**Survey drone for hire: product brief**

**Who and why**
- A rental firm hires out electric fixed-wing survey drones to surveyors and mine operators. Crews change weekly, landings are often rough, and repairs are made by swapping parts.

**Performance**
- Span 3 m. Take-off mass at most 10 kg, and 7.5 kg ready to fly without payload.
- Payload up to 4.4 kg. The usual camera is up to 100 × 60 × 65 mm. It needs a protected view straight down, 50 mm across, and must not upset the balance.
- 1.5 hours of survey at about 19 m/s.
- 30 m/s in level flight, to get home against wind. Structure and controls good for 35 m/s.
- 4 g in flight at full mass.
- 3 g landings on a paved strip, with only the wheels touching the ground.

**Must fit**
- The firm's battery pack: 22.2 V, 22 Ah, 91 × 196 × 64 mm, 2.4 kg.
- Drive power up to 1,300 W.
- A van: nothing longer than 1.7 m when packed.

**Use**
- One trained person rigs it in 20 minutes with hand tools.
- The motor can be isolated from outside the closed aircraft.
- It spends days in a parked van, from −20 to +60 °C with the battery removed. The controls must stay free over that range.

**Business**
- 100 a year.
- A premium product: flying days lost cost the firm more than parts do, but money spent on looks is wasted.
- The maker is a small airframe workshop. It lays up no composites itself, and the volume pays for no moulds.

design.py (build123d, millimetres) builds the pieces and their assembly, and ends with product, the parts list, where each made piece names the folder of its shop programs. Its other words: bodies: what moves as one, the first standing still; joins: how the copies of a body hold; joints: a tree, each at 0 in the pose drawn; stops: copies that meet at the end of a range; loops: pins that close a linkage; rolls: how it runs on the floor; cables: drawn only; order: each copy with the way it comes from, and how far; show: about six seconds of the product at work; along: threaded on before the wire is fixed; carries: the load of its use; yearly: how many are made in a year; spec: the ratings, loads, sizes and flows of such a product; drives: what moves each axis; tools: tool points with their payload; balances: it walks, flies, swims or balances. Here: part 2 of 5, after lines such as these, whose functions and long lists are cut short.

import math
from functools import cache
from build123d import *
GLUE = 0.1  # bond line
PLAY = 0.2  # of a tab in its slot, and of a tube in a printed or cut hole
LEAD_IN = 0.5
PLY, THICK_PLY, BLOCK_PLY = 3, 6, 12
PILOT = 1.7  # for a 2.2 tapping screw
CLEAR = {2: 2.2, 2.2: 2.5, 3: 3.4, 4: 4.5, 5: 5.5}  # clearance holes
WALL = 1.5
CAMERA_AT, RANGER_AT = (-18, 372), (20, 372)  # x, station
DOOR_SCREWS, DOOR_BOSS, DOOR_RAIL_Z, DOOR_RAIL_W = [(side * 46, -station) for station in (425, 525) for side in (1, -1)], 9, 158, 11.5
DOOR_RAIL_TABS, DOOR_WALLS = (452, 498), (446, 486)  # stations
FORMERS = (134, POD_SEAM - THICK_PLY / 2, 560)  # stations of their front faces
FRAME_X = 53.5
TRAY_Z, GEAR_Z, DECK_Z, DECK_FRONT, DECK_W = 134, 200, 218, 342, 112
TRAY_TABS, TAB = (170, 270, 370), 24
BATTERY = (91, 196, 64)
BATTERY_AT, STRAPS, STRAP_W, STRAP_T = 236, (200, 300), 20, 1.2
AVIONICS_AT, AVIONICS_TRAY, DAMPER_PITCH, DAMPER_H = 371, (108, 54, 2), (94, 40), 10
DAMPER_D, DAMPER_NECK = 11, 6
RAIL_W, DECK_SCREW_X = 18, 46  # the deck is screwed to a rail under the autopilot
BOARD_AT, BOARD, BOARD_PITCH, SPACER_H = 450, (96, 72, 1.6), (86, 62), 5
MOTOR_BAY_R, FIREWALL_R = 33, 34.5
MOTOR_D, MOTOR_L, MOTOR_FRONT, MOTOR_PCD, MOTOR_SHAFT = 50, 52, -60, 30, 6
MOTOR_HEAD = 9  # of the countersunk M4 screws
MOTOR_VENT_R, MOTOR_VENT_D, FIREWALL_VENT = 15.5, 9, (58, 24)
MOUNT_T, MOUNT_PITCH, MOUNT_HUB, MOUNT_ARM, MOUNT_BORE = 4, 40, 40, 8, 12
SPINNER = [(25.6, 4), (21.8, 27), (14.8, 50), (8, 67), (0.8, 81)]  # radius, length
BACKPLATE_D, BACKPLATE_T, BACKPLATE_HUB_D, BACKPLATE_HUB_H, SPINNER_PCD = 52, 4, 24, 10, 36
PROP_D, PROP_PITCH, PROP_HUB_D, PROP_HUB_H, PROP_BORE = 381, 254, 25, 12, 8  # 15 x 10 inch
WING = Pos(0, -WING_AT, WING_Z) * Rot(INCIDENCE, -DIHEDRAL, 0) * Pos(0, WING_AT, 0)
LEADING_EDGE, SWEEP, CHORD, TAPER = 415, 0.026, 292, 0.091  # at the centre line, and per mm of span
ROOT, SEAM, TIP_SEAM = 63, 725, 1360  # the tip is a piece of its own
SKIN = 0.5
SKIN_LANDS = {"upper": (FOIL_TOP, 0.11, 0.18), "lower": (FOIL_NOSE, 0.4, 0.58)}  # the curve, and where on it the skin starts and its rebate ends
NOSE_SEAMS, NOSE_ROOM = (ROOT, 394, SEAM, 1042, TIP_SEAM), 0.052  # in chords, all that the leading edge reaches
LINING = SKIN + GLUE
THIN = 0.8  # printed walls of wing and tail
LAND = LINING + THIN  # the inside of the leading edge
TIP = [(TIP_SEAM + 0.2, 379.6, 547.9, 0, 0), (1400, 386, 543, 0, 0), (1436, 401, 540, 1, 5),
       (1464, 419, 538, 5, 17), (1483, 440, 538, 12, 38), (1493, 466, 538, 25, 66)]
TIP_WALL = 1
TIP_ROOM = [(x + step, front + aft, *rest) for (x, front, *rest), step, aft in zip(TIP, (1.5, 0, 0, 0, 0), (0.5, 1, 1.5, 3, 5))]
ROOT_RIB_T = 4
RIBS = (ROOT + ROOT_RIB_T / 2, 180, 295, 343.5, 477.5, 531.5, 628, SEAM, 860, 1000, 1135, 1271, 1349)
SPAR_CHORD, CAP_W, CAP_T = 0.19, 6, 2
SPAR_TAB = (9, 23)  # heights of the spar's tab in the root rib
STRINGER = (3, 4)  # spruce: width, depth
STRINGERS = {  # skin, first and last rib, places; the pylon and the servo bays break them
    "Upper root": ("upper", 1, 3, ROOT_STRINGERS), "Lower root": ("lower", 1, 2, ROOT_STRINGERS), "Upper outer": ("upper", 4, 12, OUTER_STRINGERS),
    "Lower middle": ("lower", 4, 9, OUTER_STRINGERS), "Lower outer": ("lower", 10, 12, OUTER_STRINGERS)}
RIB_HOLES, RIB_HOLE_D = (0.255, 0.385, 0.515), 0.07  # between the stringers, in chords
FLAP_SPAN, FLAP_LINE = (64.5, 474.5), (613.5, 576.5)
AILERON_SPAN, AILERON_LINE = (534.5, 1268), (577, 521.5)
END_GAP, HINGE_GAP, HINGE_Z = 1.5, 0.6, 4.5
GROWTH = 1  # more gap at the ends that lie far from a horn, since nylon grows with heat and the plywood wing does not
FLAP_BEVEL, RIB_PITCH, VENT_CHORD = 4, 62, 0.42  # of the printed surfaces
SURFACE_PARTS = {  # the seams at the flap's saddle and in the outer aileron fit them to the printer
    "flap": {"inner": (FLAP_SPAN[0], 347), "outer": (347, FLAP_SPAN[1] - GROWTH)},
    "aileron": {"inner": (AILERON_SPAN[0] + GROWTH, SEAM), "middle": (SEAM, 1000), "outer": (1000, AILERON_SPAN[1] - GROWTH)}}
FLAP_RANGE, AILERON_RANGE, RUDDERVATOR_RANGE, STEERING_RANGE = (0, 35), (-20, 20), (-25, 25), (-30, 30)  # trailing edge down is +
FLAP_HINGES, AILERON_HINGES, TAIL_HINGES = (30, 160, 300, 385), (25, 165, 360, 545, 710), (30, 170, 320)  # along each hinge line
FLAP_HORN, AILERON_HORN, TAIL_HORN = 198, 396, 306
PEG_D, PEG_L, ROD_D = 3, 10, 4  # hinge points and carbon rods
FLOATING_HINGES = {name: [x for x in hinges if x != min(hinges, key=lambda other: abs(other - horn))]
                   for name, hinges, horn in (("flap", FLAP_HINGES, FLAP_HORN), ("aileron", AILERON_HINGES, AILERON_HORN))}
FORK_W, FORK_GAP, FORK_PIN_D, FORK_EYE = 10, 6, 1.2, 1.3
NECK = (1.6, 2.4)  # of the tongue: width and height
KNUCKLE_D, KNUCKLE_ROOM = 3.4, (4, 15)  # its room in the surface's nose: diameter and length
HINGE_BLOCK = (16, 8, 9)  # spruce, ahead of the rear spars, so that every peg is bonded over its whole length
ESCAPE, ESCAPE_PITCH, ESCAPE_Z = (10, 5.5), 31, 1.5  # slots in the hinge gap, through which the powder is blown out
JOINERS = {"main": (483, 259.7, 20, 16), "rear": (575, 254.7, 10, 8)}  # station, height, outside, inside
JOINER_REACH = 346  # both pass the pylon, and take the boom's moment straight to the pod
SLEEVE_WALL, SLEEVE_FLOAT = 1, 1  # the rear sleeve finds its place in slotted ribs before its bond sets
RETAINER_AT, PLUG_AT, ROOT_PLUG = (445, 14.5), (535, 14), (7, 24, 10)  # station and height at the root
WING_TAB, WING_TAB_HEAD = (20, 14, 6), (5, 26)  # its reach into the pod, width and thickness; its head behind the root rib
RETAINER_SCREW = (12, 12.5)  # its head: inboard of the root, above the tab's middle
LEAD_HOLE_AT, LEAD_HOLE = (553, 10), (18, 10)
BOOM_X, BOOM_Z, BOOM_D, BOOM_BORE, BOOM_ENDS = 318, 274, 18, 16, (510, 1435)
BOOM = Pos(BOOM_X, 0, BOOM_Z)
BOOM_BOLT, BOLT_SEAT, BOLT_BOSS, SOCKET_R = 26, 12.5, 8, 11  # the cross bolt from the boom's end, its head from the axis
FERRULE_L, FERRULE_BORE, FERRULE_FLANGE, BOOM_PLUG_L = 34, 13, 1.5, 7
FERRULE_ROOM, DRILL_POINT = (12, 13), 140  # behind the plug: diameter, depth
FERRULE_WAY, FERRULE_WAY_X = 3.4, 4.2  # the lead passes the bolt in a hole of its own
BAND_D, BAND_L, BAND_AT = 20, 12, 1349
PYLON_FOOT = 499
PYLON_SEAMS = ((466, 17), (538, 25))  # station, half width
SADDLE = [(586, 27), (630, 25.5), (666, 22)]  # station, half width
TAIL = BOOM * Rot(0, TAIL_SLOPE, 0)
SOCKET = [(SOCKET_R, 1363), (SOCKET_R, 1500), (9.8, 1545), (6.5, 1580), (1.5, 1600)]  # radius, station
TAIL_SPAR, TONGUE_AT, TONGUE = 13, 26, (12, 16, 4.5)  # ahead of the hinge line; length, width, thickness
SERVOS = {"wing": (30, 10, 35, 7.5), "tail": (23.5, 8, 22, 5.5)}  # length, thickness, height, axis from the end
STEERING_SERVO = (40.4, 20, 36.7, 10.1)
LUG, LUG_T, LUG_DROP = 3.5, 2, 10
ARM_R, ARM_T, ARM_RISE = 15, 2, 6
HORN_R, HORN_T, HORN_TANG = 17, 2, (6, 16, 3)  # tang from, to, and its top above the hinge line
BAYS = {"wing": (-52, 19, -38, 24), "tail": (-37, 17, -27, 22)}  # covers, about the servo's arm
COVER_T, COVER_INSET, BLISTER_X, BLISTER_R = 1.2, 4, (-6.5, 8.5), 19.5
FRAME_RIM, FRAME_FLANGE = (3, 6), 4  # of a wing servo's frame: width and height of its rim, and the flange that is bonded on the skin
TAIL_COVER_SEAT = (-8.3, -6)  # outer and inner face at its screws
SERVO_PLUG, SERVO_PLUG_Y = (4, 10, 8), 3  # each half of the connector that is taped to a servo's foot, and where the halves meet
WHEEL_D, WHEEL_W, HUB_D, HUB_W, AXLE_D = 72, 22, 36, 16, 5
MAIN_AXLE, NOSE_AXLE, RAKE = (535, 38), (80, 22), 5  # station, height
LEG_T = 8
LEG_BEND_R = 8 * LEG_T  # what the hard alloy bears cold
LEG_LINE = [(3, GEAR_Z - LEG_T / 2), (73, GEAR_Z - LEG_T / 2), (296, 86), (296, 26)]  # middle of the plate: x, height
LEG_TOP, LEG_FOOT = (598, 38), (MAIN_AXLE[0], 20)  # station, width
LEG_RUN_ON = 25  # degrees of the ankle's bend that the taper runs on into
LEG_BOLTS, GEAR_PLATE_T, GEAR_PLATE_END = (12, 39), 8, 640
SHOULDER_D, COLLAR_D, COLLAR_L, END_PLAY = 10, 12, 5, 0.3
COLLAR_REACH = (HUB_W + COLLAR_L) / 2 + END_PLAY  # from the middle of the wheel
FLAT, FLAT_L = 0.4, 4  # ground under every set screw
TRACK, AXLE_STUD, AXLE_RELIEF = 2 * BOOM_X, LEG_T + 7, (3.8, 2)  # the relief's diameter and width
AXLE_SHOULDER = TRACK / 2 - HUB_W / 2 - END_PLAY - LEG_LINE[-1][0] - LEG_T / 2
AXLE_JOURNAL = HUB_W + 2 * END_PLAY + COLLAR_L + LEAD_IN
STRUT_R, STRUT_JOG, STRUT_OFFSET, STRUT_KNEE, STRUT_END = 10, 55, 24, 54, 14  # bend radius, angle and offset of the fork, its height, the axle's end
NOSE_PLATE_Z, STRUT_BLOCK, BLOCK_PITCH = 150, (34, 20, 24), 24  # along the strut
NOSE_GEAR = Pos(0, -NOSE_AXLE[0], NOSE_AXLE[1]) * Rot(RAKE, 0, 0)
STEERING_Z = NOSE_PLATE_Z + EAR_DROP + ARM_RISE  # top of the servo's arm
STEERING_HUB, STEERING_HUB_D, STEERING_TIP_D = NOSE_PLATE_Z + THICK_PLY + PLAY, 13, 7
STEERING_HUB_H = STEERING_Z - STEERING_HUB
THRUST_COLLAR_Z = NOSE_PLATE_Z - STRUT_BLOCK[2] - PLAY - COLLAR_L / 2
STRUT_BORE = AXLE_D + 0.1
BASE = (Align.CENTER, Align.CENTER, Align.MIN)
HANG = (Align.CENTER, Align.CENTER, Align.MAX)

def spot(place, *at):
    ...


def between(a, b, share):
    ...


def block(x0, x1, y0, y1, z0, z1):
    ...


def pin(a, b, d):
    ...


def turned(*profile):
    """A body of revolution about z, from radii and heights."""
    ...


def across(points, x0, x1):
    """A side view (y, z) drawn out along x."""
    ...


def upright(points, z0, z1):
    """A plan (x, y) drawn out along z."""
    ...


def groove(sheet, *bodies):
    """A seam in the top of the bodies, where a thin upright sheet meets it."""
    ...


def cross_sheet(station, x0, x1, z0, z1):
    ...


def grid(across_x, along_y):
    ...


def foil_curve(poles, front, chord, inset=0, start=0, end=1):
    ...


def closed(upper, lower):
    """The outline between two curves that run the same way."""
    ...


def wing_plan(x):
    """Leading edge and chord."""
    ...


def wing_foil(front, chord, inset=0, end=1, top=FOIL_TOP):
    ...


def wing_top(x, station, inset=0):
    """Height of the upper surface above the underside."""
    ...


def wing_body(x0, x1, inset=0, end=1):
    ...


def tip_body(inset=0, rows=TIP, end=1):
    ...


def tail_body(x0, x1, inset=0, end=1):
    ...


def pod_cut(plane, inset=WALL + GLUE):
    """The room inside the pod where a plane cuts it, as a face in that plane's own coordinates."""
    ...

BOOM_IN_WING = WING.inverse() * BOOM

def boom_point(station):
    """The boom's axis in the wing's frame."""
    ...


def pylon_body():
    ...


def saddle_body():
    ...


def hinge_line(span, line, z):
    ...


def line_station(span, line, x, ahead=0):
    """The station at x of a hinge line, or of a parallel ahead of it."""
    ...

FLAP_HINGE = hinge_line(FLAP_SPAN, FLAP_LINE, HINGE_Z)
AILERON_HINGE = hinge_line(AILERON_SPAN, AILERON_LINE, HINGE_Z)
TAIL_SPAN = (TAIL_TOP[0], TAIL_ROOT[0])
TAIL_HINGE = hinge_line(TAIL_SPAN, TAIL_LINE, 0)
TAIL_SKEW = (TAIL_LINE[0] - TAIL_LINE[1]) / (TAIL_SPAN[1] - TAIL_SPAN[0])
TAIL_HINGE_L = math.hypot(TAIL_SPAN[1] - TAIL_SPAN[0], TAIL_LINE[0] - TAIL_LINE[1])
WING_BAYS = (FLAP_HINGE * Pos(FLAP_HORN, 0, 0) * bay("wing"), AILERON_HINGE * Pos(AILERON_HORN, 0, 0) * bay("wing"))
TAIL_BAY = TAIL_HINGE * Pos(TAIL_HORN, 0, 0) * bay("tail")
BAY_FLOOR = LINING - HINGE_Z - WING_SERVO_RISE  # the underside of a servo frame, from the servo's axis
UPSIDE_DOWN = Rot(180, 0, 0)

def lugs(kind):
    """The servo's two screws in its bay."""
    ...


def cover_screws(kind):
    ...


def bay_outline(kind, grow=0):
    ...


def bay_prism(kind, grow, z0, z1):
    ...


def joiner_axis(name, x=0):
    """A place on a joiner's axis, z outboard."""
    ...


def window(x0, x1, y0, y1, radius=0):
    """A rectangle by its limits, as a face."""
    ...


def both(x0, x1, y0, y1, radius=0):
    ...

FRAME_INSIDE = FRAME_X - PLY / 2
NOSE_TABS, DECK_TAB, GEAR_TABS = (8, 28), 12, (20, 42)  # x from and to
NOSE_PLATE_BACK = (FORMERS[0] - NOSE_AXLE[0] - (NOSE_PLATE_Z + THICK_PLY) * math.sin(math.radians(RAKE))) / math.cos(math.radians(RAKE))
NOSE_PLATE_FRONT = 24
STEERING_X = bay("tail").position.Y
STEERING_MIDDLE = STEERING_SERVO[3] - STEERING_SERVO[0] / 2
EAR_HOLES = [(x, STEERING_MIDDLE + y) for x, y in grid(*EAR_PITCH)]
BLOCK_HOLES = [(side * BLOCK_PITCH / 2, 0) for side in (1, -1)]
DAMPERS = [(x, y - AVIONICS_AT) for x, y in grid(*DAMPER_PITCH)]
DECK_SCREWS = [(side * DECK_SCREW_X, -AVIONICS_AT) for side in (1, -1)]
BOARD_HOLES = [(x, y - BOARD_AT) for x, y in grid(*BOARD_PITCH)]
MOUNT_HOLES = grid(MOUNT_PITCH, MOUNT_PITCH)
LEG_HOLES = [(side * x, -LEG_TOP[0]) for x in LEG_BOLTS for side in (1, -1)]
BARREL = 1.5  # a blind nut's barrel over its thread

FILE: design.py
def make_battery_tray():
    """Carries the battery, the camera and the rangefinder."""
    strap_x = BATTERY[0] / 2 + STRAP_T / 2
    with BuildPart() as tray:
        with BuildSketch(Plane.XY.offset(TRAY_Z)):
            add(window(-FRAME_INSIDE, FRAME_INSIDE, -FORMERS[1], -FORMERS[0] - PLY))
            with Locations(*[(0, -s) for s in TRAY_TABS]):
                Rectangle(2 * FRAME_X + PLY, TAB)
            with Locations(*[(side * strap_x, -s) for s in STRAPS for side in (1, -1)]):
                SlotCenterToCenter(STRAP_W, PLY, rotation=90, mode=Mode.SUBTRACT)
            with Locations(*[(0, -s) for s in (165, 250)]):
                RectangleRounded(64, 36, 10, mode=Mode.SUBTRACT)
            with Locations((CAMERA_AT[0], -CAMERA_AT[1])):
                Circle(7.5, mode=Mode.SUBTRACT)
            with Locations((RANGER_AT[0], -RANGER_AT[1])):
                SlotOverall(28, 13, rotation=90, mode=Mode.SUBTRACT)
        extrude(amount=PLY)
    return tray.part


def make_deck_rail():
    with BuildPart() as rail:
        with BuildSketch(Plane.XY.offset(DECK_Z)):
            with Locations((0, -AVIONICS_AT)):
                Rectangle(2 * FRAME_X + PLY, RAIL_W)
            with Locations(*DECK_SCREWS):
                Circle((3 + BARREL) / 2, mode=Mode.SUBTRACT)
        extrude(amount=-THICK_PLY)
    return rail.part


def make_door_rail():
    """Lies along a side frame; x = 0 is the line of its nuts."""
    face, (front, back) = FRAME_INSIDE - GLUE - DOOR_SCREWS[0][0], (DOOR_SCREWS[0][1], DOOR_SCREWS[-1][1])
    with BuildPart() as rail:
        with BuildSketch():
            add(window(face - DOOR_RAIL_W, face, (back - front) / 2 - 12, (front - back) / 2 + 12))
            with Locations(*[(face, -s - (front + back) / 2) for s in DOOR_RAIL_TABS]):
                Rectangle(2 * (PLY + GLUE), TAB)
            with GridLocations(0, front - back, 1, 2):
                Circle((3 + BARREL) / 2, mode=Mode.SUBTRACT)
        extrude(amount=THICK_PLY)
    return rail.part


def make_deck():
    """Carries the electronics. Its tab sits in the rear former; with two screws out it is drawn forward and out through the hatch."""
    with BuildPart() as deck:
        with BuildSketch(Plane.XY.offset(DECK_Z)):
            add([window(-DECK_W / 2, DECK_W / 2, -FORMERS[2], -DECK_FRONT, 3), window(-DECK_TAB, DECK_TAB, -FORMERS[2] - PLY, 1 - FORMERS[2])])
            with Locations(*BOARD_HOLES, *DECK_SCREWS):
                Circle(CLEAR[3] / 2, mode=Mode.SUBTRACT)
            with Locations(*DAMPERS):
                Circle(DAMPER_NECK / 2, mode=Mode.SUBTRACT)
            with Locations((0, -AVIONICS_AT), (0, -BOARD_AT)):
                RectangleRounded(70, 40, 10, mode=Mode.SUBTRACT)
        extrude(amount=PLY)
    return deck.part


def make_nose_plate():
    length, width = STEERING_SERVO[:2]
    outline = pod_cut(Plane(NOSE_GEAR).offset(NOSE_PLATE_Z + THICK_PLY))
    with BuildPart() as plate:
        with BuildSketch():
            add(outline)
            add(window(-150, 150, -NOSE_PLATE_BACK, NOSE_PLATE_FRONT), mode=Mode.INTERSECT)
            add(both(*NOSE_TABS, -NOSE_PLATE_BACK - PLY, 1 - NOSE_PLATE_BACK))
            Circle(AXLE_D / 2 + 0.5, mode=Mode.SUBTRACT)
            with Locations((STEERING_X, STEERING_MIDDLE)):
                Rectangle(width + 0.5, length + 0.5, mode=Mode.SUBTRACT)
            with Locations(*BLOCK_HOLES, *[(STEERING_X + x, y) for x, y in EAR_HOLES]):
                Circle(CLEAR[3] / 2, mode=Mode.SUBTRACT)
        extrude(amount=THICK_PLY)
    return plate.part


def make_gear_plate():
    """Ties the legs together and takes their bending, so that the pod gets only their lift, by four arms."""
    under, over = (pod_cut(Plane.XY.offset(z)) for z in (GEAR_Z, GEAR_Z + GEAR_PLATE_T))
    front, back = (-LEG_TOP[0] + side * LEG_TOP[1] / 2 for side in (1, -1))
    with BuildPart() as plate:
        with BuildSketch(Plane.XY.offset(GEAR_Z)):
            add(under)
            add(over, mode=Mode.INTERSECT)
            add(window(-150, 150, -GEAR_PLATE_END, front), mode=Mode.INTERSECT)
            add(window(-GEAR_TABS[1], GEAR_TABS[1], -GEAR_PLATE_END - 20, back, 12), mode=Mode.SUBTRACT)
            add(both(*GEAR_TABS, front - 1, -FORMERS[2]))
            with Locations(*LEG_HOLES):
                Circle(5 / 2, mode=Mode.SUBTRACT)  # tapped M5
        extrude(amount=GEAR_PLATE_T)
    return plate.part


MOTOR_LEADS_R = MOUNT_HUB / 2 + 3.5


def make_firewall():
    with BuildPart() as firewall:
        with BuildSketch():
            Circle(FIREWALL_R)
            with Locations(*MOUNT_HOLES):
                Circle((3 + BARREL) / 2, mode=Mode.SUBTRACT)
            for angle in (0, 90):  # air, and the motor's leads
                RectangleRounded(*FIREWALL_VENT, 8, rotation=angle, mode=Mode.SUBTRACT)
        extrude(amount=-THICK_PLY)
    return firewall.part


def make_avionics_tray():
    with BuildPart() as tray:
        with BuildSketch():
            RectangleRounded(*AVIONICS_TRAY[:2], 6)
            with Locations(*grid(*DAMPER_PITCH)):
                Circle(DAMPER_NECK / 2, mode=Mode.SUBTRACT)
            with GridLocations(2 * DECK_SCREW_X, 0, 2, 1):  # the deck's screws pass here
                Circle(3.5, mode=Mode.SUBTRACT)
        extrude(amount=AVIONICS_TRAY[2])
    return tray.part


def make_distribution_board():
    with BuildPart() as board:
        with BuildSketch():
            RectangleRounded(*BOARD[:2], 3)
            with Locations(*grid(*BOARD_PITCH)):
                Circle(1.6, mode=Mode.SUBTRACT)
        extrude(amount=BOARD[2])
    return board.part


# ================================================================ Drive

def make_cross_mount():
    reach = MOUNT_PITCH * math.sqrt(2)
    with BuildPart() as mount:
        with BuildSketch() as outline:
            Circle(MOUNT_HUB / 2)
            for angle in (45, -45):
                SlotCenterToCenter(reach, MOUNT_ARM, rotation=angle)
            fillet([v for v in outline.vertices() if abs(math.hypot(v.X, v.Y) - MOUNT_HUB / 2) < 0.01 and min(abs(v.X), abs(v.Y)) > 1], 3.5)
            with PolarLocations(MOTOR_VENT_R + 5, 4):  # air reaches the motor's vents
                SlotCenterToCenter(10, MOTOR_VENT_D, mode=Mode.SUBTRACT)
        extrude(amount=MOUNT_T)
        Hole(MOUNT_BORE / 2)
        with Locations(*MOUNT_HOLES):
            Hole(CLEAR[3] / 2)
        with Locations(UPSIDE_DOWN), PolarLocations(MOTOR_PCD / 2, 4, 45):
            CounterSinkHole(CLEAR[4] / 2, MOTOR_HEAD / 2, counter_sink_angle=90)
    return mount.part


def make_backplate():
    with BuildPart() as plate:
        with BuildSketch(Plane.XZ):
            Polygon((PROP_BORE / 2, 0), (BACKPLATE_D / 2, 0), (BACKPLATE_D / 2, BACKPLATE_T), (BACKPLATE_HUB_D / 2, BACKPLATE_T),
                    (BACKPLATE_HUB_D / 2, BACKPLATE_HUB_H), (PROP_BORE / 2, BACKPLATE_HUB_H), align=None)
        revolve(axis=Axis.Z)
        with PolarLocations(SPINNER_PCD / 2, 2, 90):
            Hole(3 / 2)  # tapped M3
    return plate.part


SPINNER_SEAT = BACKPLATE_T + 6


def make_spinner():
    tip, thin = SPINNER[-1][1], 1.3
    with BuildPart() as room:
        with BuildSketch(Plane.XZ):
            with BuildLine():
                inside = Spline(*[(r - thin, z) for r, z in SPINNER[:-1]])
                Polyline(inside @ 1, (2.5, tip - 6), (0, tip - 6), (0, BACKPLATE_T), inside @ 0)
            make_face()
        revolve(axis=Axis.Z)
        with PolarLocations(0, 2):
            add(block(-4.2, 4.2, SPINNER_PCD / 2 - 4, BACKPLATE_D, 0, tip), mode=Mode.SUBTRACT)  # bosses of the screws
    with BuildPart() as spinner:
        with BuildSketch(Plane.XZ):
            with BuildLine():
                Spline(*SPINNER)
                Polyline(SPINNER[-1], (0, tip), (0, BACKPLATE_T), SPINNER[0])
            make_face()
        revolve(axis=Axis.Z)
        add(room.part, mode=Mode.SUBTRACT)
        with BuildSketch(Plane.YZ):  # the blades come out here
            RectangleRounded(2 * PROP_BORE + 6, 2 * (BACKPLATE_HUB_H + PROP_HUB_H + 4), 5)
        extrude(amount=BACKPLATE_D, both=True, mode=Mode.SUBTRACT)
        with Locations((0, 0, tip)), PolarLocations(SPINNER_PCD / 2, 2, 90):
            CounterBoreHole(CLEAR[3] / 2, 3, tip - SPINNER_SEAT)
    return spinner.part


# ================================================================ Landing gear

LEG_SLOPE = math.degrees(math.atan2(LEG_LINE[1][1] - LEG_LINE[2][1], LEG_LINE[2][0] - LEG_LINE[1][0]))


@cache
def make_right_leg():
    inner, hip, ankle, toe = (Vector(x, 0, z) for x, z in LEG_LINE)
    radius, out, down, slant = LEG_BEND_R + LEG_T / 2, Vector(1, 0, 0), Vector(0, 0, -1), (ankle - hip).normalized()
    hip_cut, ankle_cut = (radius * math.tan(math.radians(angle / 2)) for angle in (LEG_SLOPE, 90 - LEG_SLOPE))
    section = lambda at, way, size: Face.make_rect(size[1], LEG_T, Plane(at - Vector(0, size[0], 0), (0, 1, 0), way))
    run, run_on = (ankle - hip).length - hip_cut - ankle_cut, radius * math.radians(LEG_RUN_ON)
    tapered = lambda length: [between(top, foot, length / (run + run_on)) for top, foot in zip(LEG_TOP, LEG_FOOT)]
    heel = ankle + down * ankle_cut
    ankle_axis = Axis(heel - out * radius, (0, -1, 0))
    with BuildPart() as leg:
        extrude(section(inner, out, LEG_TOP), (hip - inner).length - hip_cut, dir=out)
        revolve(section(hip - out * hip_cut, out, LEG_TOP), Axis(hip - out * hip_cut + down * radius, (0, 1, 0)), LEG_SLOPE)
        with BuildSketch(Plane(hip + slant * hip_cut, slant, slant.cross(Vector(0, 1, 0)))):
            Polygon(*[(x, side * tapered(x)[1] / 2 - tapered(x)[0]) for x, side in ((0, -1), (run, -1), (run, 1), (0, 1))], align=None)
        extrude(amount=LEG_T / 2, both=True)
        loft([section(heel, down, tapered(run + run_on * k / 4)).rotate(ankle_axis, 90 - LEG_SLOPE - LEG_RUN_ON * k / 4) for k in range(5)])
        revolve(section(heel, down, LEG_FOOT), ankle_axis, 90 - LEG_SLOPE - LEG_RUN_ON)
        with BuildSketch(Plane.YZ.offset(toe.X)):
            add(window(-LEG_FOOT[0] - LEG_FOOT[1] / 2, -LEG_FOOT[0] + LEG_FOOT[1] / 2, toe.Z + LEG_FOOT[1] / 2, heel.Z))
            with Locations((-LEG_FOOT[0], toe.Z + LEG_FOOT[1] / 2)):
                Circle(LEG_FOOT[1] / 2)
            with Locations((-MAIN_AXLE[0], MAIN_AXLE[1])):
                Circle(CLEAR[5] / 2, mode=Mode.SUBTRACT)
        extrude(amount=LEG_T / 2, both=True)
        with Locations(*[(x, -LEG_TOP[0], inner.Z) for x in LEG_BOLTS]):
            Cylinder(CLEAR[5] / 2, 2 * LEG_T, mode=Mode.SUBTRACT)
    return leg.part


def screw_flat(x, z):
    """What is ground off a 5 mm rod under a set screw."""
    return block(x - FLAT_L / 2, x + FLAT_L / 2, AXLE_D / 2 - FLAT, AXLE_D, z - FLAT_L / 2, z + FLAT_L / 2)


AXLE_FLAT = screw_flat(0, AXLE_SHOULDER + END_PLAY + HUB_W / 2 + COLLAR_REACH)
STRUT_FLATS = [screw_flat(0, STEERING_Z - STEERING_HUB_H / 2), screw_flat(0, THRUST_COLLAR_Z), screw_flat(COLLAR_REACH, 0), screw_flat(-COLLAR_REACH, 0)]


def make_axle():
    r, relief, end = AXLE_D / 2, AXLE_RELIEF[0] / 2, AXLE_SHOULDER + AXLE_JOURNAL
    with BuildPart() as axle:
        with BuildSketch(Plane.XZ):
            Polygon((0, -AXLE_STUD), (r - LEAD_IN, -AXLE_STUD), (r, LEAD_IN - AXLE_STUD),
                    (r, -AXLE_RELIEF[1]), (relief, -AXLE_RELIEF[1]), (relief, 0), (SHOULDER_D / 2, 0),
                    (SHOULDER_D / 2, AXLE_SHOULDER), (r, AXLE_SHOULDER), (r, end - LEAD_IN), (r - LEAD_IN, end), (0, end), align=None)
        revolve(axis=Axis.Z)
        add(pin((0, -SHOULDER_D, AXLE_SHOULDER / 2), (0, SHOULDER_D, AXLE_SHOULDER / 2), 3), mode=Mode.SUBTRACT)  # for a tommy bar
        add(AXLE_FLAT, mode=Mode.SUBTRACT)
    return axle.part


def make_collar():
    with BuildPart() as collar:
        Cylinder(COLLAR_D / 2, COLLAR_L)
        Hole(STRUT_BORE / 2)
        add(pin((0, 0, 0), (0, COLLAR_D, 0), 3), mode=Mode.SUBTRACT)  # tapped M3
    return collar.part


STRUT_LINE = [(0, STEERING_Z), (0, STRUT_KNEE), (-STRUT_OFFSET, STRUT_KNEE - STRUT_OFFSET / math.tan(math.radians(STRUT_JOG))),
              (-STRUT_OFFSET, 0), (STRUT_END, 0)]


def make_nose_strut():
    with BuildPart() as strut:
        with BuildLine(Plane.XZ):
            FilletPolyline(*STRUT_LINE, radius=STRUT_R)
        with BuildSketch(Plane.XY.offset(STEERING_Z)):
            Circle(AXLE_D / 2)
        sweep()
        add(STRUT_FLATS, mode=Mode.SUBTRACT)
    return strut.part


def make_strut_block():
    with BuildPart() as bearing:
        Box(*STRUT_BLOCK, align=HANG)
        Hole(STRUT_BORE / 2)
        with Locations(*BLOCK_HOLES):
            Hole(CLEAR[3] / 2)
    return bearing.part


def make_steering_arm():
    with BuildPart() as arm:
        with BuildSketch():
            with Locations((0, -HORN_R / 2)):
                SlotCenterToCenter(HORN_R, STEERING_TIP_D, rotation=90)
            Circle(STEERING_HUB_D / 2)
        extrude(amount=-HORN_T)
        fillet([e for e in arm.edges().filter_by(Axis.Z) if abs(abs(e.center().X) - STEERING_TIP_D / 2) < 0.01 and e.center().Y > -HORN_R / 2], 3.5)
        Cylinder(STEERING_HUB_D / 2, STEERING_HUB_H, align=HANG)
        Hole(STRUT_BORE / 2)
        with Locations((0, -HORN_R)):
            Hole(CLEAR[2] / 2)
        add(pin((0, 0, -STEERING_HUB_H / 2), (0, STEERING_HUB_D, -STEERING_HUB_H / 2), 3), mode=Mode.SUBTRACT)  # tapped M3
    return arm.part


# ================================================================ Wing

def spar_station(x):
    front, chord = wing_plan(x)
    return front + SPAR_CHORD * chord


def web_top(x):
    """The main spar's web ends under its upper cap."""
    ends = [wing_top(end, spar_station(end) - CAP_W / 2, LINING) - CAP_T for end in SPAR_SPAN]
    return between(*ends, (x - SPAR_SPAN[0]) / (SPAR_SPAN[1] - SPAR_SPAN[0]))


SPAR_SPAN = (ROOT + ROOT_RIB_T + 2 * GLUE, RIBS[-1] - PLY / 2 - 2 * GLUE)
SPAR_SKEW = SWEEP + SPAR_CHORD * TAPER
SPAR_L = (SPAR_SPAN[1] - SPAR_SPAN[0]) * math.hypot(1, SPAR_SKEW)
ALONG = Rot(0, 0, -90)  # a spar's y runs outboard
SPAR = hinge_line(SPAR_SPAN, [spar_station(x) for x in SPAR_SPAN], 0) * ALONG
FLAP_GAP = (ROOT, FLAP_SPAN[1] + END_GAP)
AILERON_GAP = (AILERON_SPAN[0] - END_GAP, AILERON_SPAN[1] + END_GAP)
SURFACES = {"flap": (FLAP_SPAN, FLAP_LINE, FLAP_GAP, FLAP_HINGE, FLAP_HINGES),
            "aileron": (AILERON_SPAN, AILERON_LINE, AILERON_GAP, AILERON_HINGE, AILERON_HINGES)}
PYLON_X = (RIBS[2] + PLY / 2, RIBS[3] - THICK_PLY / 2)


def rib_thickness(x):
    """The fourth rib takes the main joiner's end, and the one at the seam two skins."""
    return {RIBS[0]: ROOT_RIB_T, RIBS[3]: THICK_PLY, SEAM: THICK_PLY}.get(x, PLY)


def in_wing(place):
    return (WING.inverse() * place).position


def rib_face(number, side):
    """The x of a rib's outboard (1) or inboard (-1) face, with its bond line."""
    return RIBS[number - 1] + side * (rib_thickness(RIBS[number - 1]) / 2 + GLUE)


def stringer_point(skin, share, x):
    """The middle of a stringer at x, and the slope of the skin there."""
    front, chord = wing_plan(x)
    station, inset = front + share * chord, LINING + STRINGER[1] / 2
    ahead, z, behind = (wing_top(x, station + step, inset) if skin == "upper" else inset for step in (-1, 0, 1))
    return Vector(x, -station, z), math.degrees(math.atan2(ahead - behind, 2))


def stringer_ends(name, share):
    skin, first, last, _ = STRINGERS[name]
    return [stringer_point(skin, share, x) for x in (rib_face(first, 1) + GLUE, rib_face(last, -1) - GLUE)]


def stringer_places(name):
    """z runs outboard, y up."""
    ends = [stringer_ends(name, share) for share in STRINGERS[name][3]]
    return [Plane(a, Vector(0, 1, 0).rotate(Axis.X, slope).cross(b - a).cross(a - b), b - a).location for (a, slope), (b, _) in ends]


def make_stringer(name):
    (start, _), (end, _) = stringer_ends(name, STRINGERS[name][3][0])
    with BuildPart() as stringer:
        Box(*STRINGER, round((end - start).length - 0.05, 1), align=BASE)
    return stringer.part


def sleeve_centre(name, x):
    """Where a joiner's axis passes x, as (y, z) in the wing's frame."""
    centre = in_wing(joiner_axis(name, x))
    return centre.Y, centre.Z


def rib_hole(x, share):
    front, chord = wing_plan(x)
    return -front - share * chord, wing_top(x, front + share * chord) / 2

def make_rib(number):
    x = RIBS[number - 1]
    thick = rib_thickness(x)
    front, chord = wing_plan(x + thick / 2)
    spar, skew = -spar_station(x), thick * SPAR_SKEW + PLAY
    with BuildPart() as rib:
        with BuildSketch(Plane.YZ):
            add(Face(wing_foil(front, chord, LINING, 0.97)))
            add([window(-front - 3, 0, 0, 50), *(Face(closed(*(foil_curve(poles, front, chord, inset, 0.02, end + 0.02) for inset in (0, LAND + GLUE))))
                                                 for poles, _, end in SKIN_LANDS.values())], mode=Mode.SUBTRACT)  # under the leading edge
            for span, line, gap, *_ in SURFACES.values():
                if gap[0] < x < gap[1]:  # it ends at the rear spar
                    add(window(-1000, -line_station(span, line, x + thick / 2, HINGE_GAP + PLY), -5, 50), mode=Mode.SUBTRACT)
            if SPAR_SPAN[0] < x < SPAR_SPAN[1]:  # halved over the web, and notched for both caps
                add([window(spar - (width + skew) / 2, spar + (width + skew) / 2, z0, z1)
                     for width, z0, z1 in ((PLY, -1, web_top(x) / 2 + GLUE), (CAP_W, -1, LINING + CAP_T + GLUE), (CAP_W, web_top(x) - GLUE, 50))],
                    mode=Mode.SUBTRACT)
            for skin, first, last, shares in STRINGERS.values():
                for middle, slope in (stringer_point(skin, share, x) for share in shares if first < number < last):
                    with Locations(Pos(middle.Y, middle.Z) * Rot(0, 0, slope) * Pos(0, 1 if skin == "upper" else -1)):
                        Rectangle(STRINGER[0] + PLAY + thick * TAPER, STRINGER[1] + 2 + PLAY, mode=Mode.SUBTRACT)
            if x < JOINER_REACH:
                main, rear = (JOINERS[name][2] + 2 * SLEEVE_WALL + PLAY for name in JOINERS)
                with Locations(sleeve_centre("main", x)):
                    Circle(main / 2, mode=Mode.SUBTRACT)
                with Locations(sleeve_centre("rear", x)):
                    SlotCenterToCenter(SLEEVE_FLOAT, rear, mode=Mode.SUBTRACT)
            if number == 1:
                add(window(spar - (PLY + skew) / 2, spar + (PLY + skew) / 2, SPAR_TAB[0] - GLUE, SPAR_TAB[1] + GLUE), mode=Mode.SUBTRACT)
                for (station, z), (_, width, height) in ((RETAINER_AT, WING_TAB), (PLUG_AT, ROOT_PLUG)):
                    with Locations((-station, z)):
                        Rectangle(width + PLAY, height + PLAY, mode=Mode.SUBTRACT)
            else:
                with Locations((-front - 0.1 * chord, 0.053 * chord)):
                    Circle(0.026 * chord, mode=Mode.SUBTRACT)
                if x < JOINER_REACH:  # the leads pass here
                    with Locations((-LEAD_HOLE_AT[0], LEAD_HOLE_AT[1])):
                        SlotOverall(*LEAD_HOLE, mode=Mode.SUBTRACT)
                else:
                    with Locations(*[rib_hole(x, share) for share in RIB_HOLES]):
                        Circle(round(RIB_HOLE_D * chord) / 2, mode=Mode.SUBTRACT)
        extrude(amount=thick / 2, both=True)
    return rib.part


def make_main_spar():
    stretch = math.hypot(1, SPAR_SKEW)
    with BuildPart() as web:
        with BuildSketch(Plane.YZ):
            Polygon((0, LINING + CAP_T), (SPAR_L, LINING + CAP_T), (SPAR_L, web_top(SPAR_SPAN[1])), (0, web_top(SPAR_SPAN[0])), align=None)
            add(window(-ROOT_RIB_T, 1, *SPAR_TAB))
            for x in RIBS[1:-1]:
                middle, half = (x - SPAR_SPAN[0]) * stretch, (rib_thickness(x) + PLY * SPAR_SKEW + PLAY) / 2
                add(window(middle - half, middle + half, web_top(x) / 2, 50), mode=Mode.SUBTRACT)
        extrude(amount=PLY / 2, both=True)
    return web.part


# The main sleeve lies in a box: the spar's web ahead, the box webs behind, and at both ends the blocks that hand its load to the spar
JOINER_BLOCKS = (rib_face(1, 1) + BLOCK_PLY / 2, rib_face(4, -1) - 1.5 * BLOCK_PLY - GLUE, rib_face(4, -1) - BLOCK_PLY / 2)
BOX_WEBS = ((JOINER_BLOCKS[0] + BLOCK_PLY / 2 + GLUE, rib_face(2, -1)), (rib_face(2, 1), rib_face(3, -1)))
BOX_WEB_AT = JOINERS["main"][2] / 2 + SLEEVE_WALL + GLUE - sleeve_centre("main", RIBS[1])[0]
BOX_WEB = Pos(0, -BOX_WEB_AT - PLY / 2, 0) * ALONG


def make_joiner_block(number):
    x = JOINER_BLOCKS[number - 1]
    inboard, outboard = x - BLOCK_PLY / 2, x + BLOCK_PLY / 2
    spar = -spar_station(inboard)
    with BuildPart() as joiner_block:
        with BuildSketch(Plane.YZ):
            add(Face(wing_foil(*wing_plan(outboard), LINING, 0.97)))
            add(window(PLAY - PYLON_FOOT, spar - (PLY + GLUE) / 2, 0, 50), mode=Mode.INTERSECT)
            add([window(spar - (CAP_W + GLUE) / 2, spar, z0, z1) for z0, z1 in ((0, LINING + CAP_T + GLUE), (web_top(outboard) - GLUE, 50))],
                mode=Mode.SUBTRACT)
            with Locations(sleeve_centre("main", x)):
                Circle(JOINERS["main"][2] / 2 + SLEEVE_WALL + 1.5 * GLUE, mode=Mode.SUBTRACT)
        extrude(amount=BLOCK_PLY / 2, both=True)
    return joiner_block.part


def make_box_web(number):
    x0, x1 = BOX_WEBS[number - 1]
    top = lambda x: (x, min(wing_top(x, BOX_WEB_AT + step, LINING) for step in (0, PLY)))
    with BuildPart() as web:
        with BuildSketch(Plane.YZ):
            Polygon((x0, LINING), (x1, LINING), top(x1), top(x0), align=None)
        extrude(amount=PLY / 2, both=True)
    return web.part


def make_wing_tab():
    """Stands out of the root rib into the pod, where a screw from above holds it."""
    (reach, width, thick), (head, head_width), shoulder = WING_TAB, WING_TAB_HEAD, ROOT_RIB_T + GLUE
    with BuildPart() as tab:
        with BuildSketch() as outline:
            add([window(-reach, shoulder + 1, -width / 2, width / 2), window(shoulder, shoulder + head, -head_width / 2, head_width / 2)])
            chamfer(outline.vertices().group_by(Axis.X)[0], 2)
            with Locations((-RETAINER_SCREW[0], 0)):
                Circle(4 / 2, mode=Mode.SUBTRACT)  # tapped M4
        extrude(amount=thick / 2, both=True)
    return tab.part


def make_hinge_block():
    with BuildPart() as hinge_block:
        with Locations((0, HINGE_GAP + PLY + GLUE, LINING - HINGE_Z)):
            Box(*HINGE_BLOCK, align=(Align.CENTER, Align.MIN, Align.MIN))
        add(pin((0, 0, 0), (0, 2 * PEG_L, 0), PEG_D + PLAY), mode=Mode.SUBTRACT)
    return hinge_block.part


def rear_spar_place(name):
    return SURFACES[name][3] * Pos(0, HINGE_GAP + PLY / 2, 0) * ALONG


def make_rear_spar(name):
    span, line, gap, _, hinges = SURFACES[name]
    stretch = math.hypot(1, (line[1] - line[0]) / (span[1] - span[0]))
    marks = (gap[0] + 4 * GLUE, sum(gap) / 2, gap[1] - GLUE)
    top = [((x - span[0]) * stretch, wing_top(x, line_station(span, line, x, HINGE_GAP), LINING) - HINGE_Z) for x in marks]
    with BuildPart() as spar:
        with BuildSketch(Plane.YZ):
            with BuildLine():
                Polyline(*top, (top[2][0], LINING - HINGE_Z), (top[0][0], LINING - HINGE_Z), close=True)
            make_face()
            with Locations(*[(along, 0) for along in hinges]):
                Circle(PEG_D / 2 + GLUE, mode=Mode.SUBTRACT)
            with Locations(*[(along, 0) for along in FLOATING_HINGES[name]]):
                Rectangle(FORK_W + PLAY, KNUCKLE_D + PLAY, mode=Mode.SUBTRACT)
        extrude(amount=PLY / 2, both=True)
    return spar.part


PANELS = {"inner": (ROOT, SEAM - GLUE), "outer": (SEAM + GLUE, TIP_SEAM)}


def skin_section(x, side):
    front, chord = wing_plan(x)
    poles, start, _ = SKIN_LANDS[side]
    outside, inside = (foil_curve(poles, front, chord, inset, start) for inset in (0, SKIN))
    if side == "upper":
        return closed(outside, inside)
    heel = Wire.make_polygon([outside @ 1, (-front - chord, 0), (-front - chord, SKIN), inside @ 1], close=False)
    return Wire([outside, *heel.edges(), inside, Edge.make_line(inside @ 0, outside @ 0)])


@cache
def make_right_skin(panel, side):
    with BuildPart() as skin:
        loft([Plane.YZ.offset(x) * Face(skin_section(x, side)) for x in PANELS[panel]], ruled=True)
        with BuildSketch(Plane.XY.offset(-5)):
            for span, line, (x0, x1), *_ in SURFACES.values():
                x0 -= 5 * (x0 == ROOT)
                Polygon((x0, -800), (x1, -800), *[(x, -line_station(span, line, x, HINGE_GAP)) for x in (x1, x0)], align=None)
            if side == "upper":
                add(window(*PYLON_X, -800, GLUE - PYLON_FOOT))
            else:
                add([Pos(0, 0, -place.position.Z) * place * bay_outline("wing", 0.4) for place in WING_BAYS])
        extrude(amount=60, mode=Mode.SUBTRACT)
    return skin.part


def leading_edge_section(x):
    edges = []
    for poles, start, end in SKIN_LANDS.values():
        curve = lambda inset, *limits: foil_curve(poles, *wing_plan(x), inset, *limits)
        nose, land, inside = curve(0, 0, start - 0.002), curve(LINING, start - 0.002, end), curve(LAND, 0, end)
        edges += [nose, Edge.make_line(nose @ 1, land @ 0), land, Edge.make_line(land @ 1, inside @ 1), inside]
    return Wire(edges)


@cache
def make_right_leading_edge(number):
    with BuildPart() as edge:
        loft([Plane.YZ.offset(x) * Face(leading_edge_section(x)) for x in (NOSE_SEAMS[number - 1] + GLUE, NOSE_SEAMS[number])], ruled=True)
    return edge.part


@cache
def make_right_tip():
    spigot = (RIBS[-1] + PLY / 2 + GLUE, TIP[0][0])
    front, chord = wing_plan(TIP_SEAM)
    with BuildPart() as tip:
        add(tip_body())
        extrude(Plane.YZ.offset(spigot[0]) * Face(wing_foil(front + 0.4, chord - 0.4, LINING, 0.95)), spigot[1] - spigot[0], dir=(1, 0, 0))
        add(tip_body(TIP_WALL, TIP_ROOM, 0.92), mode=Mode.SUBTRACT)
        extrude(Plane.YZ.offset(spigot[0]) * Face(wing_foil(front + 3, chord - 3, LINING + 1.3, 0.86)),
                spigot[1] - spigot[0] + 3, dir=(1, 0, 0), mode=Mode.SUBTRACT)
        add(block(spigot[0] - 1, spigot[1], -front - NOSE_ROOM * chord, 0, -5, 50), mode=Mode.SUBTRACT)
    return tip.part


def boom_end(end):
    """A place on the boom's axis at its front (0) or rear (1) end; z runs into the boom."""
    return Pos(0, -BOOM_ENDS[end], 0) * Rot((90, -90)[end], 0, 0)


def boom_bolt(end):
    """Under the cross bolt's head: on top at the pylon, underneath at the tail."""
    return boom_end(end) * Pos(0, BOLT_SEAT, BOOM_BOLT) * Rot(-90, 0, 0)


SOCKET_DEPTHS = (line_station(FLAP_SPAN, FLAP_LINE, BOOM_X, HINGE_GAP) - BOOM_ENDS[0], BOOM_ENDS[1] - SOCKET[0][1])
BOOM_IN_TAIL = TAIL.inverse() * BOOM


def boom_socket(end):
    """The room that a boom, its plug and its cross bolt take."""
    depth = SOCKET_DEPTHS[end]
    r, plug_r, plug_z = (BOOM_D + PLAY) / 2, (FERRULE_BORE + GLUE) / 2, -BOOM_PLUG_L - PLAY
    room = turned((0, plug_z), (plug_r, plug_z), (plug_r, 0), (r, 0), (r, depth - LEAD_IN),
                  (r + LEAD_IN, depth), (r + LEAD_IN, depth + 9), (0, depth + 9))
    return [boom_end(end) * room, boom_bolt(end) * pin((0, 0, 1), (0, 0, -2 * BOLT_SEAT - 1), CLEAR[3])]


def bolt_boss(end):
    """Both walls of a socket bear on its cross bolt."""
    return boom_bolt(end) * pin((0, 0, 0), (0, 0, -2 * BOLT_SEAT), BOLT_BOSS)


@cache
def make_right_pylon():
    x0, x1 = PYLON_X[0] + GLUE, PYLON_X[1] - GLUE
    spar_face = lambda x, ahead: (x, -line_station(FLAP_SPAN, FLAP_LINE, x, HINGE_GAP + PLY + ahead))
    foot = upright([spar_face(x0, GLUE), spar_face(x1, GLUE), (x1, -PYLON_FOOT), (x0, -PYLON_FOOT)], -5, 60)
    back = -spar_face(x1, WALL)[1]
    with BuildPart() as pocket:
        add(across([(-PYLON_FOOT - WALL, 0), (-back, 0), *[(-s, wing_top(x1, s, 1)) for s in (back, PYLON_FOOT + WALL)]], x0 + WALL, x1 - WALL))
        add(pin(boom_point(BOOM_ENDS[0] - WALL), boom_point(back + 5), 2 * SOCKET_R), mode=Mode.SUBTRACT)
    seat = (JOINERS["rear"][2] + PLAY + SLEEVE_FLOAT) / 2 + SLEEVE_WALL
    with BuildPart() as pylon:
        add(pylon_body())
        split(bisect_by=Plane(FLAP_HINGE * Plane.XZ.offset(-HINGE_GAP).location), keep=Keep.BOTTOM)
        add(wing_body(x0 - 20, x1 + 20, -GLUE) - foot, mode=Mode.SUBTRACT)
        add(pocket.part, mode=Mode.SUBTRACT)
        add([groove(cross_sheet(station, boom_point(station).X - half, boom_point(station).X + half, 20, 60), pylon_body())
             for station, half in PYLON_SEAMS], mode=Mode.SUBTRACT)
        add(BOOM_IN_WING * bolt_boss(0))
        add([BOOM_IN_WING * room for room in boom_socket(0)], mode=Mode.SUBTRACT)
        with BuildSketch(Plane.YZ.offset(x0 - 1)):  # it is set down over the leads
            with Locations((-LEAD_HOLE_AT[0], 0)):
                RectangleRounded(LEAD_HOLE[0], 2 * LEAD_HOLE_AT[1] + LEAD_HOLE[1], 4)
        extrude(amount=x1 - x0 + 2, mode=Mode.SUBTRACT)
        with BuildSketch(Plane(WING.inverse() * joiner_axis("rear", x0 - 1))):  # and onto the rear sleeve
            with Locations((0, -SLEEVE_FLOAT / 2 - seat)):
                SlotCenterToCenter(2 * seat, 2 * seat, rotation=90)
        extrude(amount=x1 - x0 + 2, mode=Mode.SUBTRACT)
    return pylon.part


def make_sleeve(name, length):
    with BuildPart() as sleeve:
        Cylinder(JOINERS[name][2] / 2 + SLEEVE_WALL, length, align=BASE)
        Hole(JOINERS[name][2] / 2)
    return sleeve.part


CENTRE_SLEEVE_L, WING_SLEEVE_FROM, WING_SLEEVE_L = 2 * (ROOT - 1), ROOT + 0.2, JOINER_REACH + PLY - ROOT


def make_sleeve_cap(name):
    with BuildPart() as cap:
        Cylinder(JOINERS[name][2] / 2 - GLUE / 2, PLY, align=BASE)
    return cap.part


# ================================================================ Control surfaces and servo bays

def behind_hinge(up, down, inset=0):
    """What lies behind a surface's two bevels."""
    nose, high = -HINGE_GAP - inset, 60
    return across([(nose, 0), (nose - high * math.tan(math.radians(up)), high), (-200, high),
                   (-200, -high), (nose - high * math.tan(math.radians(down)), -high)], -100, 900)


def vent_line(span, line, plan, height, hinge):
    """Two points on the bore that runs through a surface's ribs, at mid thickness."""
    stations = [between(s, sum(plan(x)), VENT_CHORD) for x, s in zip(span, line)]
    return [spot(hinge.inverse(), x, -s, height(x, s) / 2) for x, s in zip(span, stations)]


ESCAPE_OUTLINE = SlotOverall(*ESCAPE).wire()
VENTS = {name: vent_line(span, line, wing_plan, wing_top, hinge) for name, (span, line, _, hinge, _) in SURFACES.items()}


def escape_slots(walls, blocks, z, y0, y1):
    """Two slots or more into each cell between the walls, clear of the blocks."""
    slots = []
    for start, end in zip(walls, walls[1:]):
        count = max(2, round((end - start) / ESCAPE_PITCH))
        for x in (between(start, end, (k + 0.5) / count) for k in range(count)):
            near = min(blocks, key=lambda other: abs(x - other), default=-100)
            x = x if abs(x - near) > ESCAPE[0] else near + math.copysign(ESCAPE[0], x - near)
            if start + ESCAPE[0] * 0.7 < x < end - ESCAPE[0] * 0.7:
                slots.append(Solid.extrude(Plane((x, y0, z), (1, 0, 0), (0, -1, 0)) * Face(ESCAPE_OUTLINE), (0, y1 - y0, 0)))
    return slots


def control_surface(outside, inside, bevels, pegs, horn, vent, escape_z, floating=()):
    """A hollow printed surface on its hinge line, with ribs and with blocks for its hinge points and its horn."""
    box = outside.bounding_box()
    pegs, horns = [x for x in pegs if box.min.X < x < box.max.X], [x for x in (horn,) if box.min.X < x < box.max.X]
    ribs = [x for x in range(RIB_PITCH, round(box.max.X) - 40, RIB_PITCH) if x > box.min.X + 30 and all(abs(x - other) > 8 for other in pegs + horns)]
    way, ends = (vent[1] - vent[0]).normalized(), sorted(point.X for point, _ in outside.find_intersection_points(Axis.X))
    forks, (room_d, room_l) = [x for x in pegs if x in floating], KNUCKLE_ROOM
    with BuildPart() as cells:
        add(inside)
        add(behind_hinge(*bevels, 1.2), mode=Mode.INTERSECT)
        add([*(block(x, x + THIN, -200, 5, -30, 40) for x in ribs), *(block(x - 3, x + 3, -PEG_L - 1.5, 5, -30, 40) for x in pegs),
             *(block(x - room_l / 2 - WALL, x + room_l / 2 + WALL, -room_d / 2 - WALL, 5, -30, 40) for x in forks),
             *(block(x - HORN_T - 2, x + 2, -HORN_TANG[1] - 1.5, 5, -30, 40) for x in horns)], mode=Mode.SUBTRACT)
    with BuildPart() as surface:
        add(outside)
        add(behind_hinge(*bevels), mode=Mode.INTERSECT)
        add(cells.part, mode=Mode.SUBTRACT)
        add([pin(vent[0] - way * 20, vent[1] + way * 20, ROD_D + PLAY), *(pin((x, 2, 0), (x, -PEG_L - 0.3, 0), PEG_D + PLAY) for x in pegs),
             *(pin((x - room_l / 2, 0, 0), (x + room_l / 2, 0, 0), room_d) for x in forks),
             *(block(x - HORN_T - GLUE, x + GLUE, -HORN_TANG[1] - GLUE, GLUE - HORN_TANG[0], -30, HORN_TANG[2] + GLUE) for x in horns)],
            mode=Mode.SUBTRACT)
        add(escape_slots([ends[0] + WALL, *ribs, ends[-1] - WALL], pegs + horns, escape_z, 0, -6), mode=Mode.SUBTRACT)
    return surface.part


def wing_surface(name, part, bevels, horn):
    span, _, _, hinge, pegs = SURFACES[name]
    x0, x1 = (x + side * GLUE / 2 if span[0] + GROWTH < x < span[1] - GROWTH else x for x, side in zip(SURFACE_PARTS[name][part], (1, -1)))
    outside, inside = wing_body(x0, x1), wing_body(x0 + WALL, x1 - WALL, THIN, 0.97)
    return control_surface(hinge.inverse() * outside, hinge.inverse() * inside, bevels, pegs, horn, VENTS[name], ESCAPE_Z, FLOATING_HINGES[name])


@cache
def make_right_flap(part):
    plain, back = wing_surface("flap", part, (FLAP_BEVEL, FLAP_RANGE[1]), FLAP_HORN), FLAP_HINGE.inverse()
    if part == "outer":
        return plain
    first, last = boom_point(SADDLE[0][0] + 12), boom_point(SADDLE[-1][0] - 2)
    with BuildPart() as saddle:  # the pylon's rear end goes down with the flap
        add(saddle_body())
        add(wing_body(PYLON_X[0] - 20, PYLON_X[1] + 20, THIN / 2), mode=Mode.SUBTRACT)
        add(FLAP_HINGE * behind_hinge(FLAP_BEVEL + 1, FLAP_RANGE[1], GLUE), mode=Mode.INTERSECT)
        add(pin(boom_point(BOOM_ENDS[0]), boom_point(BOOM_ENDS[1]), BOOM_D + 2), mode=Mode.SUBTRACT)
    hollow = across([(first.Y, 4), (first.Y - 40, 4), (last.Y, 6), (last.Y, last.Z - SOCKET_R - 0.5), (first.Y, first.Z - SOCKET_R - 0.5)],
                    first.X - 9, first.X + 9)
    with BuildPart() as flap:
        add(plain)
        add(back * saddle.part)
        add(back * hollow, mode=Mode.SUBTRACT)
    return flap.part


@cache
def make_right_aileron(part):
    return wing_surface("aileron", part, (-AILERON_RANGE[0], AILERON_RANGE[1]), AILERON_HORN)


def make_floating_fork():
    """Its back is bonded in a slot of the rear spar, and its peg in the hinge block."""
    with BuildPart() as fork:
        with BuildSketch(Plane.YZ):
            Circle(KNUCKLE_D / 2)
            add(window(0, HINGE_GAP + PLY, -KNUCKLE_D / 2, KNUCKLE_D / 2))
            Circle(FORK_EYE / 2, mode=Mode.SUBTRACT)
        extrude(amount=FORK_W / 2, both=True)
        Box(FORK_GAP, KNUCKLE_ROOM[0], KNUCKLE_ROOM[0], mode=Mode.SUBTRACT)
        add(pin((0, HINGE_GAP + PLY, 0), (0, PEG_L, 0), PEG_D))
    return fork.part


def make_floating_tongue():
    (width, height), shoulder = NECK, KNUCKLE_ROOM[0] / 2
    with BuildPart() as leaf:
        with BuildSketch(Plane.YZ):
            Circle(KNUCKLE_D / 2)
            add(window(-shoulder, 0, -height / 2, height / 2))
            Circle(FORK_EYE / 2, mode=Mode.SUBTRACT)
        extrude(amount=width / 2, both=True)
        add(pin((0, -shoulder, 0), (0, -PEG_L, 0), PEG_D))
    return leaf.part


def make_horn():
    near, far, top = HORN_TANG
    with BuildPart() as horn:
        with BuildSketch(Plane.YZ):
            Polygon((-near, top), (-far, top), (-far, -8), (-1.8, -HORN_R - 3), (2, -HORN_R + 2.9), (-near, -8), align=None)
            with Locations((0, -HORN_R)):
                Circle(3.6)
                Circle(CLEAR[2] / 2, mode=Mode.SUBTRACT)
        extrude(amount=HORN_T / 2, both=True)
    return horn.part


@cache
def make_right_servo_frame():
    length, thick, height, axis = SERVOS["wing"]
    lug_x, roof = lugs("wing")[0][0], thick / 2 + WALL + GLUE
    front, back = axis + 2 * LUG, axis - length - 2 * LUG
    rear_rim, front_rim, rim_top = BAYS["wing"][2] + COVER_INSET, BAYS["wing"][3] - COVER_INSET, BAY_FLOOR + FRAME_RIM[1]
    with BuildPart() as frame:
        with BuildSketch(Plane.XY.offset(BAY_FLOOR)):  # a rim runs from boss to boss
            add(bay_outline("wing", FRAME_RIM[0] / 2 - COVER_INSET))
            add(bay_outline("wing", -FRAME_RIM[0] / 2 - COVER_INSET), mode=Mode.SUBTRACT)
            with Locations(*cover_screws("wing")):
                Circle(3)
        extrude(amount=FRAME_RIM[1])
        add(bay_prism("wing", FRAME_FLANGE, BAY_FLOOR, BAY_FLOOR + COVER_T))
        with BuildSketch(Plane.YZ.offset(lug_x)):  # the bridge that the servo hangs on
            Polygon((rear_rim, BAY_FLOOR), (front_rim, BAY_FLOOR), (front_rim, rim_top),
                    (front + WALL, roof), (back - WALL, roof), (rear_rim, rim_top), align=None)
        extrude(amount=4, both=True)
        add([block(-ARM_RISE - height - SERVO_PLUG[0] - 1, BLISTER_X[1], back, front, BAY_FLOOR - 1, LUG_T / 2),
             block(-ARM_RISE - height, 0, axis - length - PLAY, axis + PLAY, 0, thick / 2 + GLUE)], mode=Mode.SUBTRACT)
        with Locations(*[(x, y, BAY_FLOOR) for x, y in lugs("wing") + cover_screws("wing")]):
            Cylinder(PILOT / 2, roof - BAY_FLOOR, align=BASE, mode=Mode.SUBTRACT)
    return frame.part


def blister(back, grow, top):
    """The fairing over a servo's arm, or the room in it; the rod leaves at the back."""
    r = BLISTER_R + grow
    with BuildPart() as body:
        with BuildSketch(Plane.YZ.offset(BLISTER_X[0] - grow)):
            Circle(r)
            add(window(back, 0, -r, 0))
            add(window(-100, 100, top, 50), mode=Mode.SUBTRACT)
        extrude(amount=BLISTER_X[1] - BLISTER_X[0] + 2 * grow)
        fillet([*body.edges().filter_by(GeomType.CIRCLE), *body.edges().filter_by(Axis.Y).group_by(Axis.Z)[0]], 2 + grow)
    return body.part


@cache
def make_right_wing_cover():
    with BuildPart() as cover:
        add(bay_prism("wing", 0, BAY_FLOOR - COVER_T, BAY_FLOOR))
        add(blister(BAYS["wing"][2] + COVER_INSET, 1, BAY_FLOOR - COVER_T / 2))
        add(blister(BAYS["wing"][2] - 1, 0, BAY_FLOOR + 1), mode=Mode.SUBTRACT)
        with Locations(*[(x, y, BAY_FLOOR) for x, y in cover_screws("wing")]):
            Cylinder(CLEAR[2.2] / 2, 3 * COVER_T, mode=Mode.SUBTRACT)
    return cover.part


# ================================================================ Booms and tail

def make_ferrule():
    r, spigot, (room, depth) = BOOM_D / 2, (BOOM_BORE - GLUE) / 2, FERRULE_ROOM
    with BuildPart() as ferrule:
        with BuildSketch(Plane.XZ):
            Polygon((FERRULE_BORE / 2, 0), (r - LEAD_IN, 0), (r, LEAD_IN), (r, FERRULE_FLANGE),
                    (spigot, FERRULE_FLANGE), (spigot, FERRULE_L - LEAD_IN), (spigot - LEAD_IN, FERRULE_L), (0, FERRULE_L),
                    (0, depth + room / 2 / math.tan(math.radians(DRILL_POINT / 2))), (room / 2, depth),
                    (room / 2, BOOM_PLUG_L), (FERRULE_BORE / 2, BOOM_PLUG_L), align=None)
        revolve(axis=Axis.Z)
        with Locations((FERRULE_WAY_X, 0, FERRULE_L)):
            Hole(FERRULE_WAY / 2, FERRULE_L - BOOM_PLUG_L)
        add(pin((0, -BOOM_D, BOOM_BOLT), (0, BOOM_D, BOOM_BOLT), 3), mode=Mode.SUBTRACT)  # tapped M3
    return ferrule.part


def make_boom_band():
    with BuildPart() as band:
        Cylinder(BAND_D / 2, BAND_L)
        Hole((BOOM_D + GLUE) / 2)
    return band.part


def tongue(end, grow=0):
    """The tongue of the apex (0) or of the socket (1) in the panel's end, on the hinge line's axes."""
    length, width, thick = TONGUE
    face = end * TAIL_HINGE_L + TONGUE_AT * TAIL_SKEW
    x0, x1 = ((face - 4, face + length), (face - length, face + 4))[end]
    return block(x0 - grow, x1 + grow, TONGUE_AT - width / 2 - grow, TONGUE_AT + width / 2 + grow, -thick / 2 - grow, thick / 2 + grow)


TAIL_ROD = (TAIL_SPAR * TAIL_SKEW - 9, TAIL_HINGE_L + TAIL_SPAR * TAIL_SKEW + 12)
TAIL_ROD_ROOM = 2  # the spar is bonded at the root only, and slides on into the apex as the panel shrinks with cold
APEX_SCREW = Pos(TONGUE_AT * TAIL_SKEW + TONGUE[0] / 2, TONGUE_AT, 4.9)
TAIL_LEAD = 56  # ahead of the hinge line


def tail_rod_hole():
    return pin((TAIL_ROD[0] - TAIL_ROD_ROOM, TAIL_SPAR, 0), (TAIL_ROD[1] + PLAY, TAIL_SPAR, 0), ROD_D + PLAY)


def tail_lead_hole():
    """Wide enough for the servo's socket."""
    face = TAIL_HINGE_L + TAIL_LEAD * TAIL_SKEW
    return Solid.extrude(Plane.YZ.offset(face - 6) * Pos(TAIL_LEAD, 0) * Face(ESCAPE_OUTLINE), (13, 0, 0))


def tail_cover_pads(d, z0, z1):
    return [pin((x, y, z0), (x, y, z1), d) for x, y in cover_screws("tail")]


@cache
def make_right_tail_panel():
    top, root = TAIL_SPAN
    on_hinge = lambda *shapes: [TAIL_HINGE * shape for shape in shapes]
    in_bay = lambda *shapes: [TAIL_BAY * shape for shape in shapes]
    ribs = range(70, TAIL_HORN - 45, RIB_PITCH)
    ledge = bay_prism("tail", WALL, -20, -2.3) - bay_prism("tail", -2, -21, 0)
    with BuildPart() as cells:
        add(tail_body(top + WALL, root - WALL, THIN, 0.85))
        add(on_hinge(block(-100, 500, HINGE_GAP + 1.2, 200, -20, 20)), mode=Mode.INTERSECT)
        add(on_hinge(*(block(x, x + THIN, -5, 200, -20, 20) for x in ribs), *(block(x - 3, x + 3, -5, PEG_L + 0.5, -20, 20) for x in TAIL_HINGES)),
            mode=Mode.SUBTRACT)
        add(on_hinge(*map(tongue_boss, (0, 1))), mode=Mode.SUBTRACT)
        add(in_bay(ledge), mode=Mode.SUBTRACT)
        add(in_bay(*tail_cover_pads(6, -20, 20), *(pin((x, y, LUG_T / 2), (x, y, 20), 6) for x, y in lugs("tail"))), mode=Mode.SUBTRACT)
    recess = TAIL_BAY * bay_prism("tail", PLAY, -20, 0) - tail_body(top, root, 1 + GLUE, 0.85)
    opening = bay_prism("tail", -2.1, -20, -2).cut(*tail_cover_pads(6.2, -21, 0))
    with BuildPart() as panel:
        add(tail_body(top, root))
        add(on_hinge(block(-100, 500, HINGE_GAP, 200, -20, 20)), mode=Mode.INTERSECT)
        add(cells.part, mode=Mode.SUBTRACT)
        add(recess, mode=Mode.SUBTRACT)
        add(in_bay(opening, *tail_cover_pads(6.8, -20, TAIL_COVER_SEAT[1])), mode=Mode.SUBTRACT)
        add(in_bay(*tail_cover_pads(PILOT, -20, 0), *(pin((x, y, 0), (x, y, 5.7), PILOT) for x, y in lugs("tail"))), mode=Mode.SUBTRACT)
        add(on_hinge(tail_rod_hole(), tail_lead_hole(), tongue(0, GLUE), tongue(1, GLUE),
                     *(pin((x, -2, 0), (x, PEG_L + 0.3, 0), PEG_D + PLAY) for x in TAIL_HINGES),
                     *(pin((x - 2, 36, 0), (x + 3, 36, 0), 6) for x in ribs)), mode=Mode.SUBTRACT)
        add(on_hinge(*escape_slots([0, *ribs, TAIL_HINGE_L - WALL], TAIL_HINGES, 0, 0, 3)), mode=Mode.SUBTRACT)
        add(on_hinge(APEX_SCREW * turned((0, -4), (CLEAR[2.2] / 2, -4), (CLEAR[2.2] / 2, 0), (2.4, 0), (2.4, 3), (0, 3))), mode=Mode.SUBTRACT)
    return panel.part


def tongue_boss(end):
    box = tongue(end, WALL).bounding_box()
    return block(box.min.X, box.max.X, box.min.Y, box.max.Y, -20, 20)
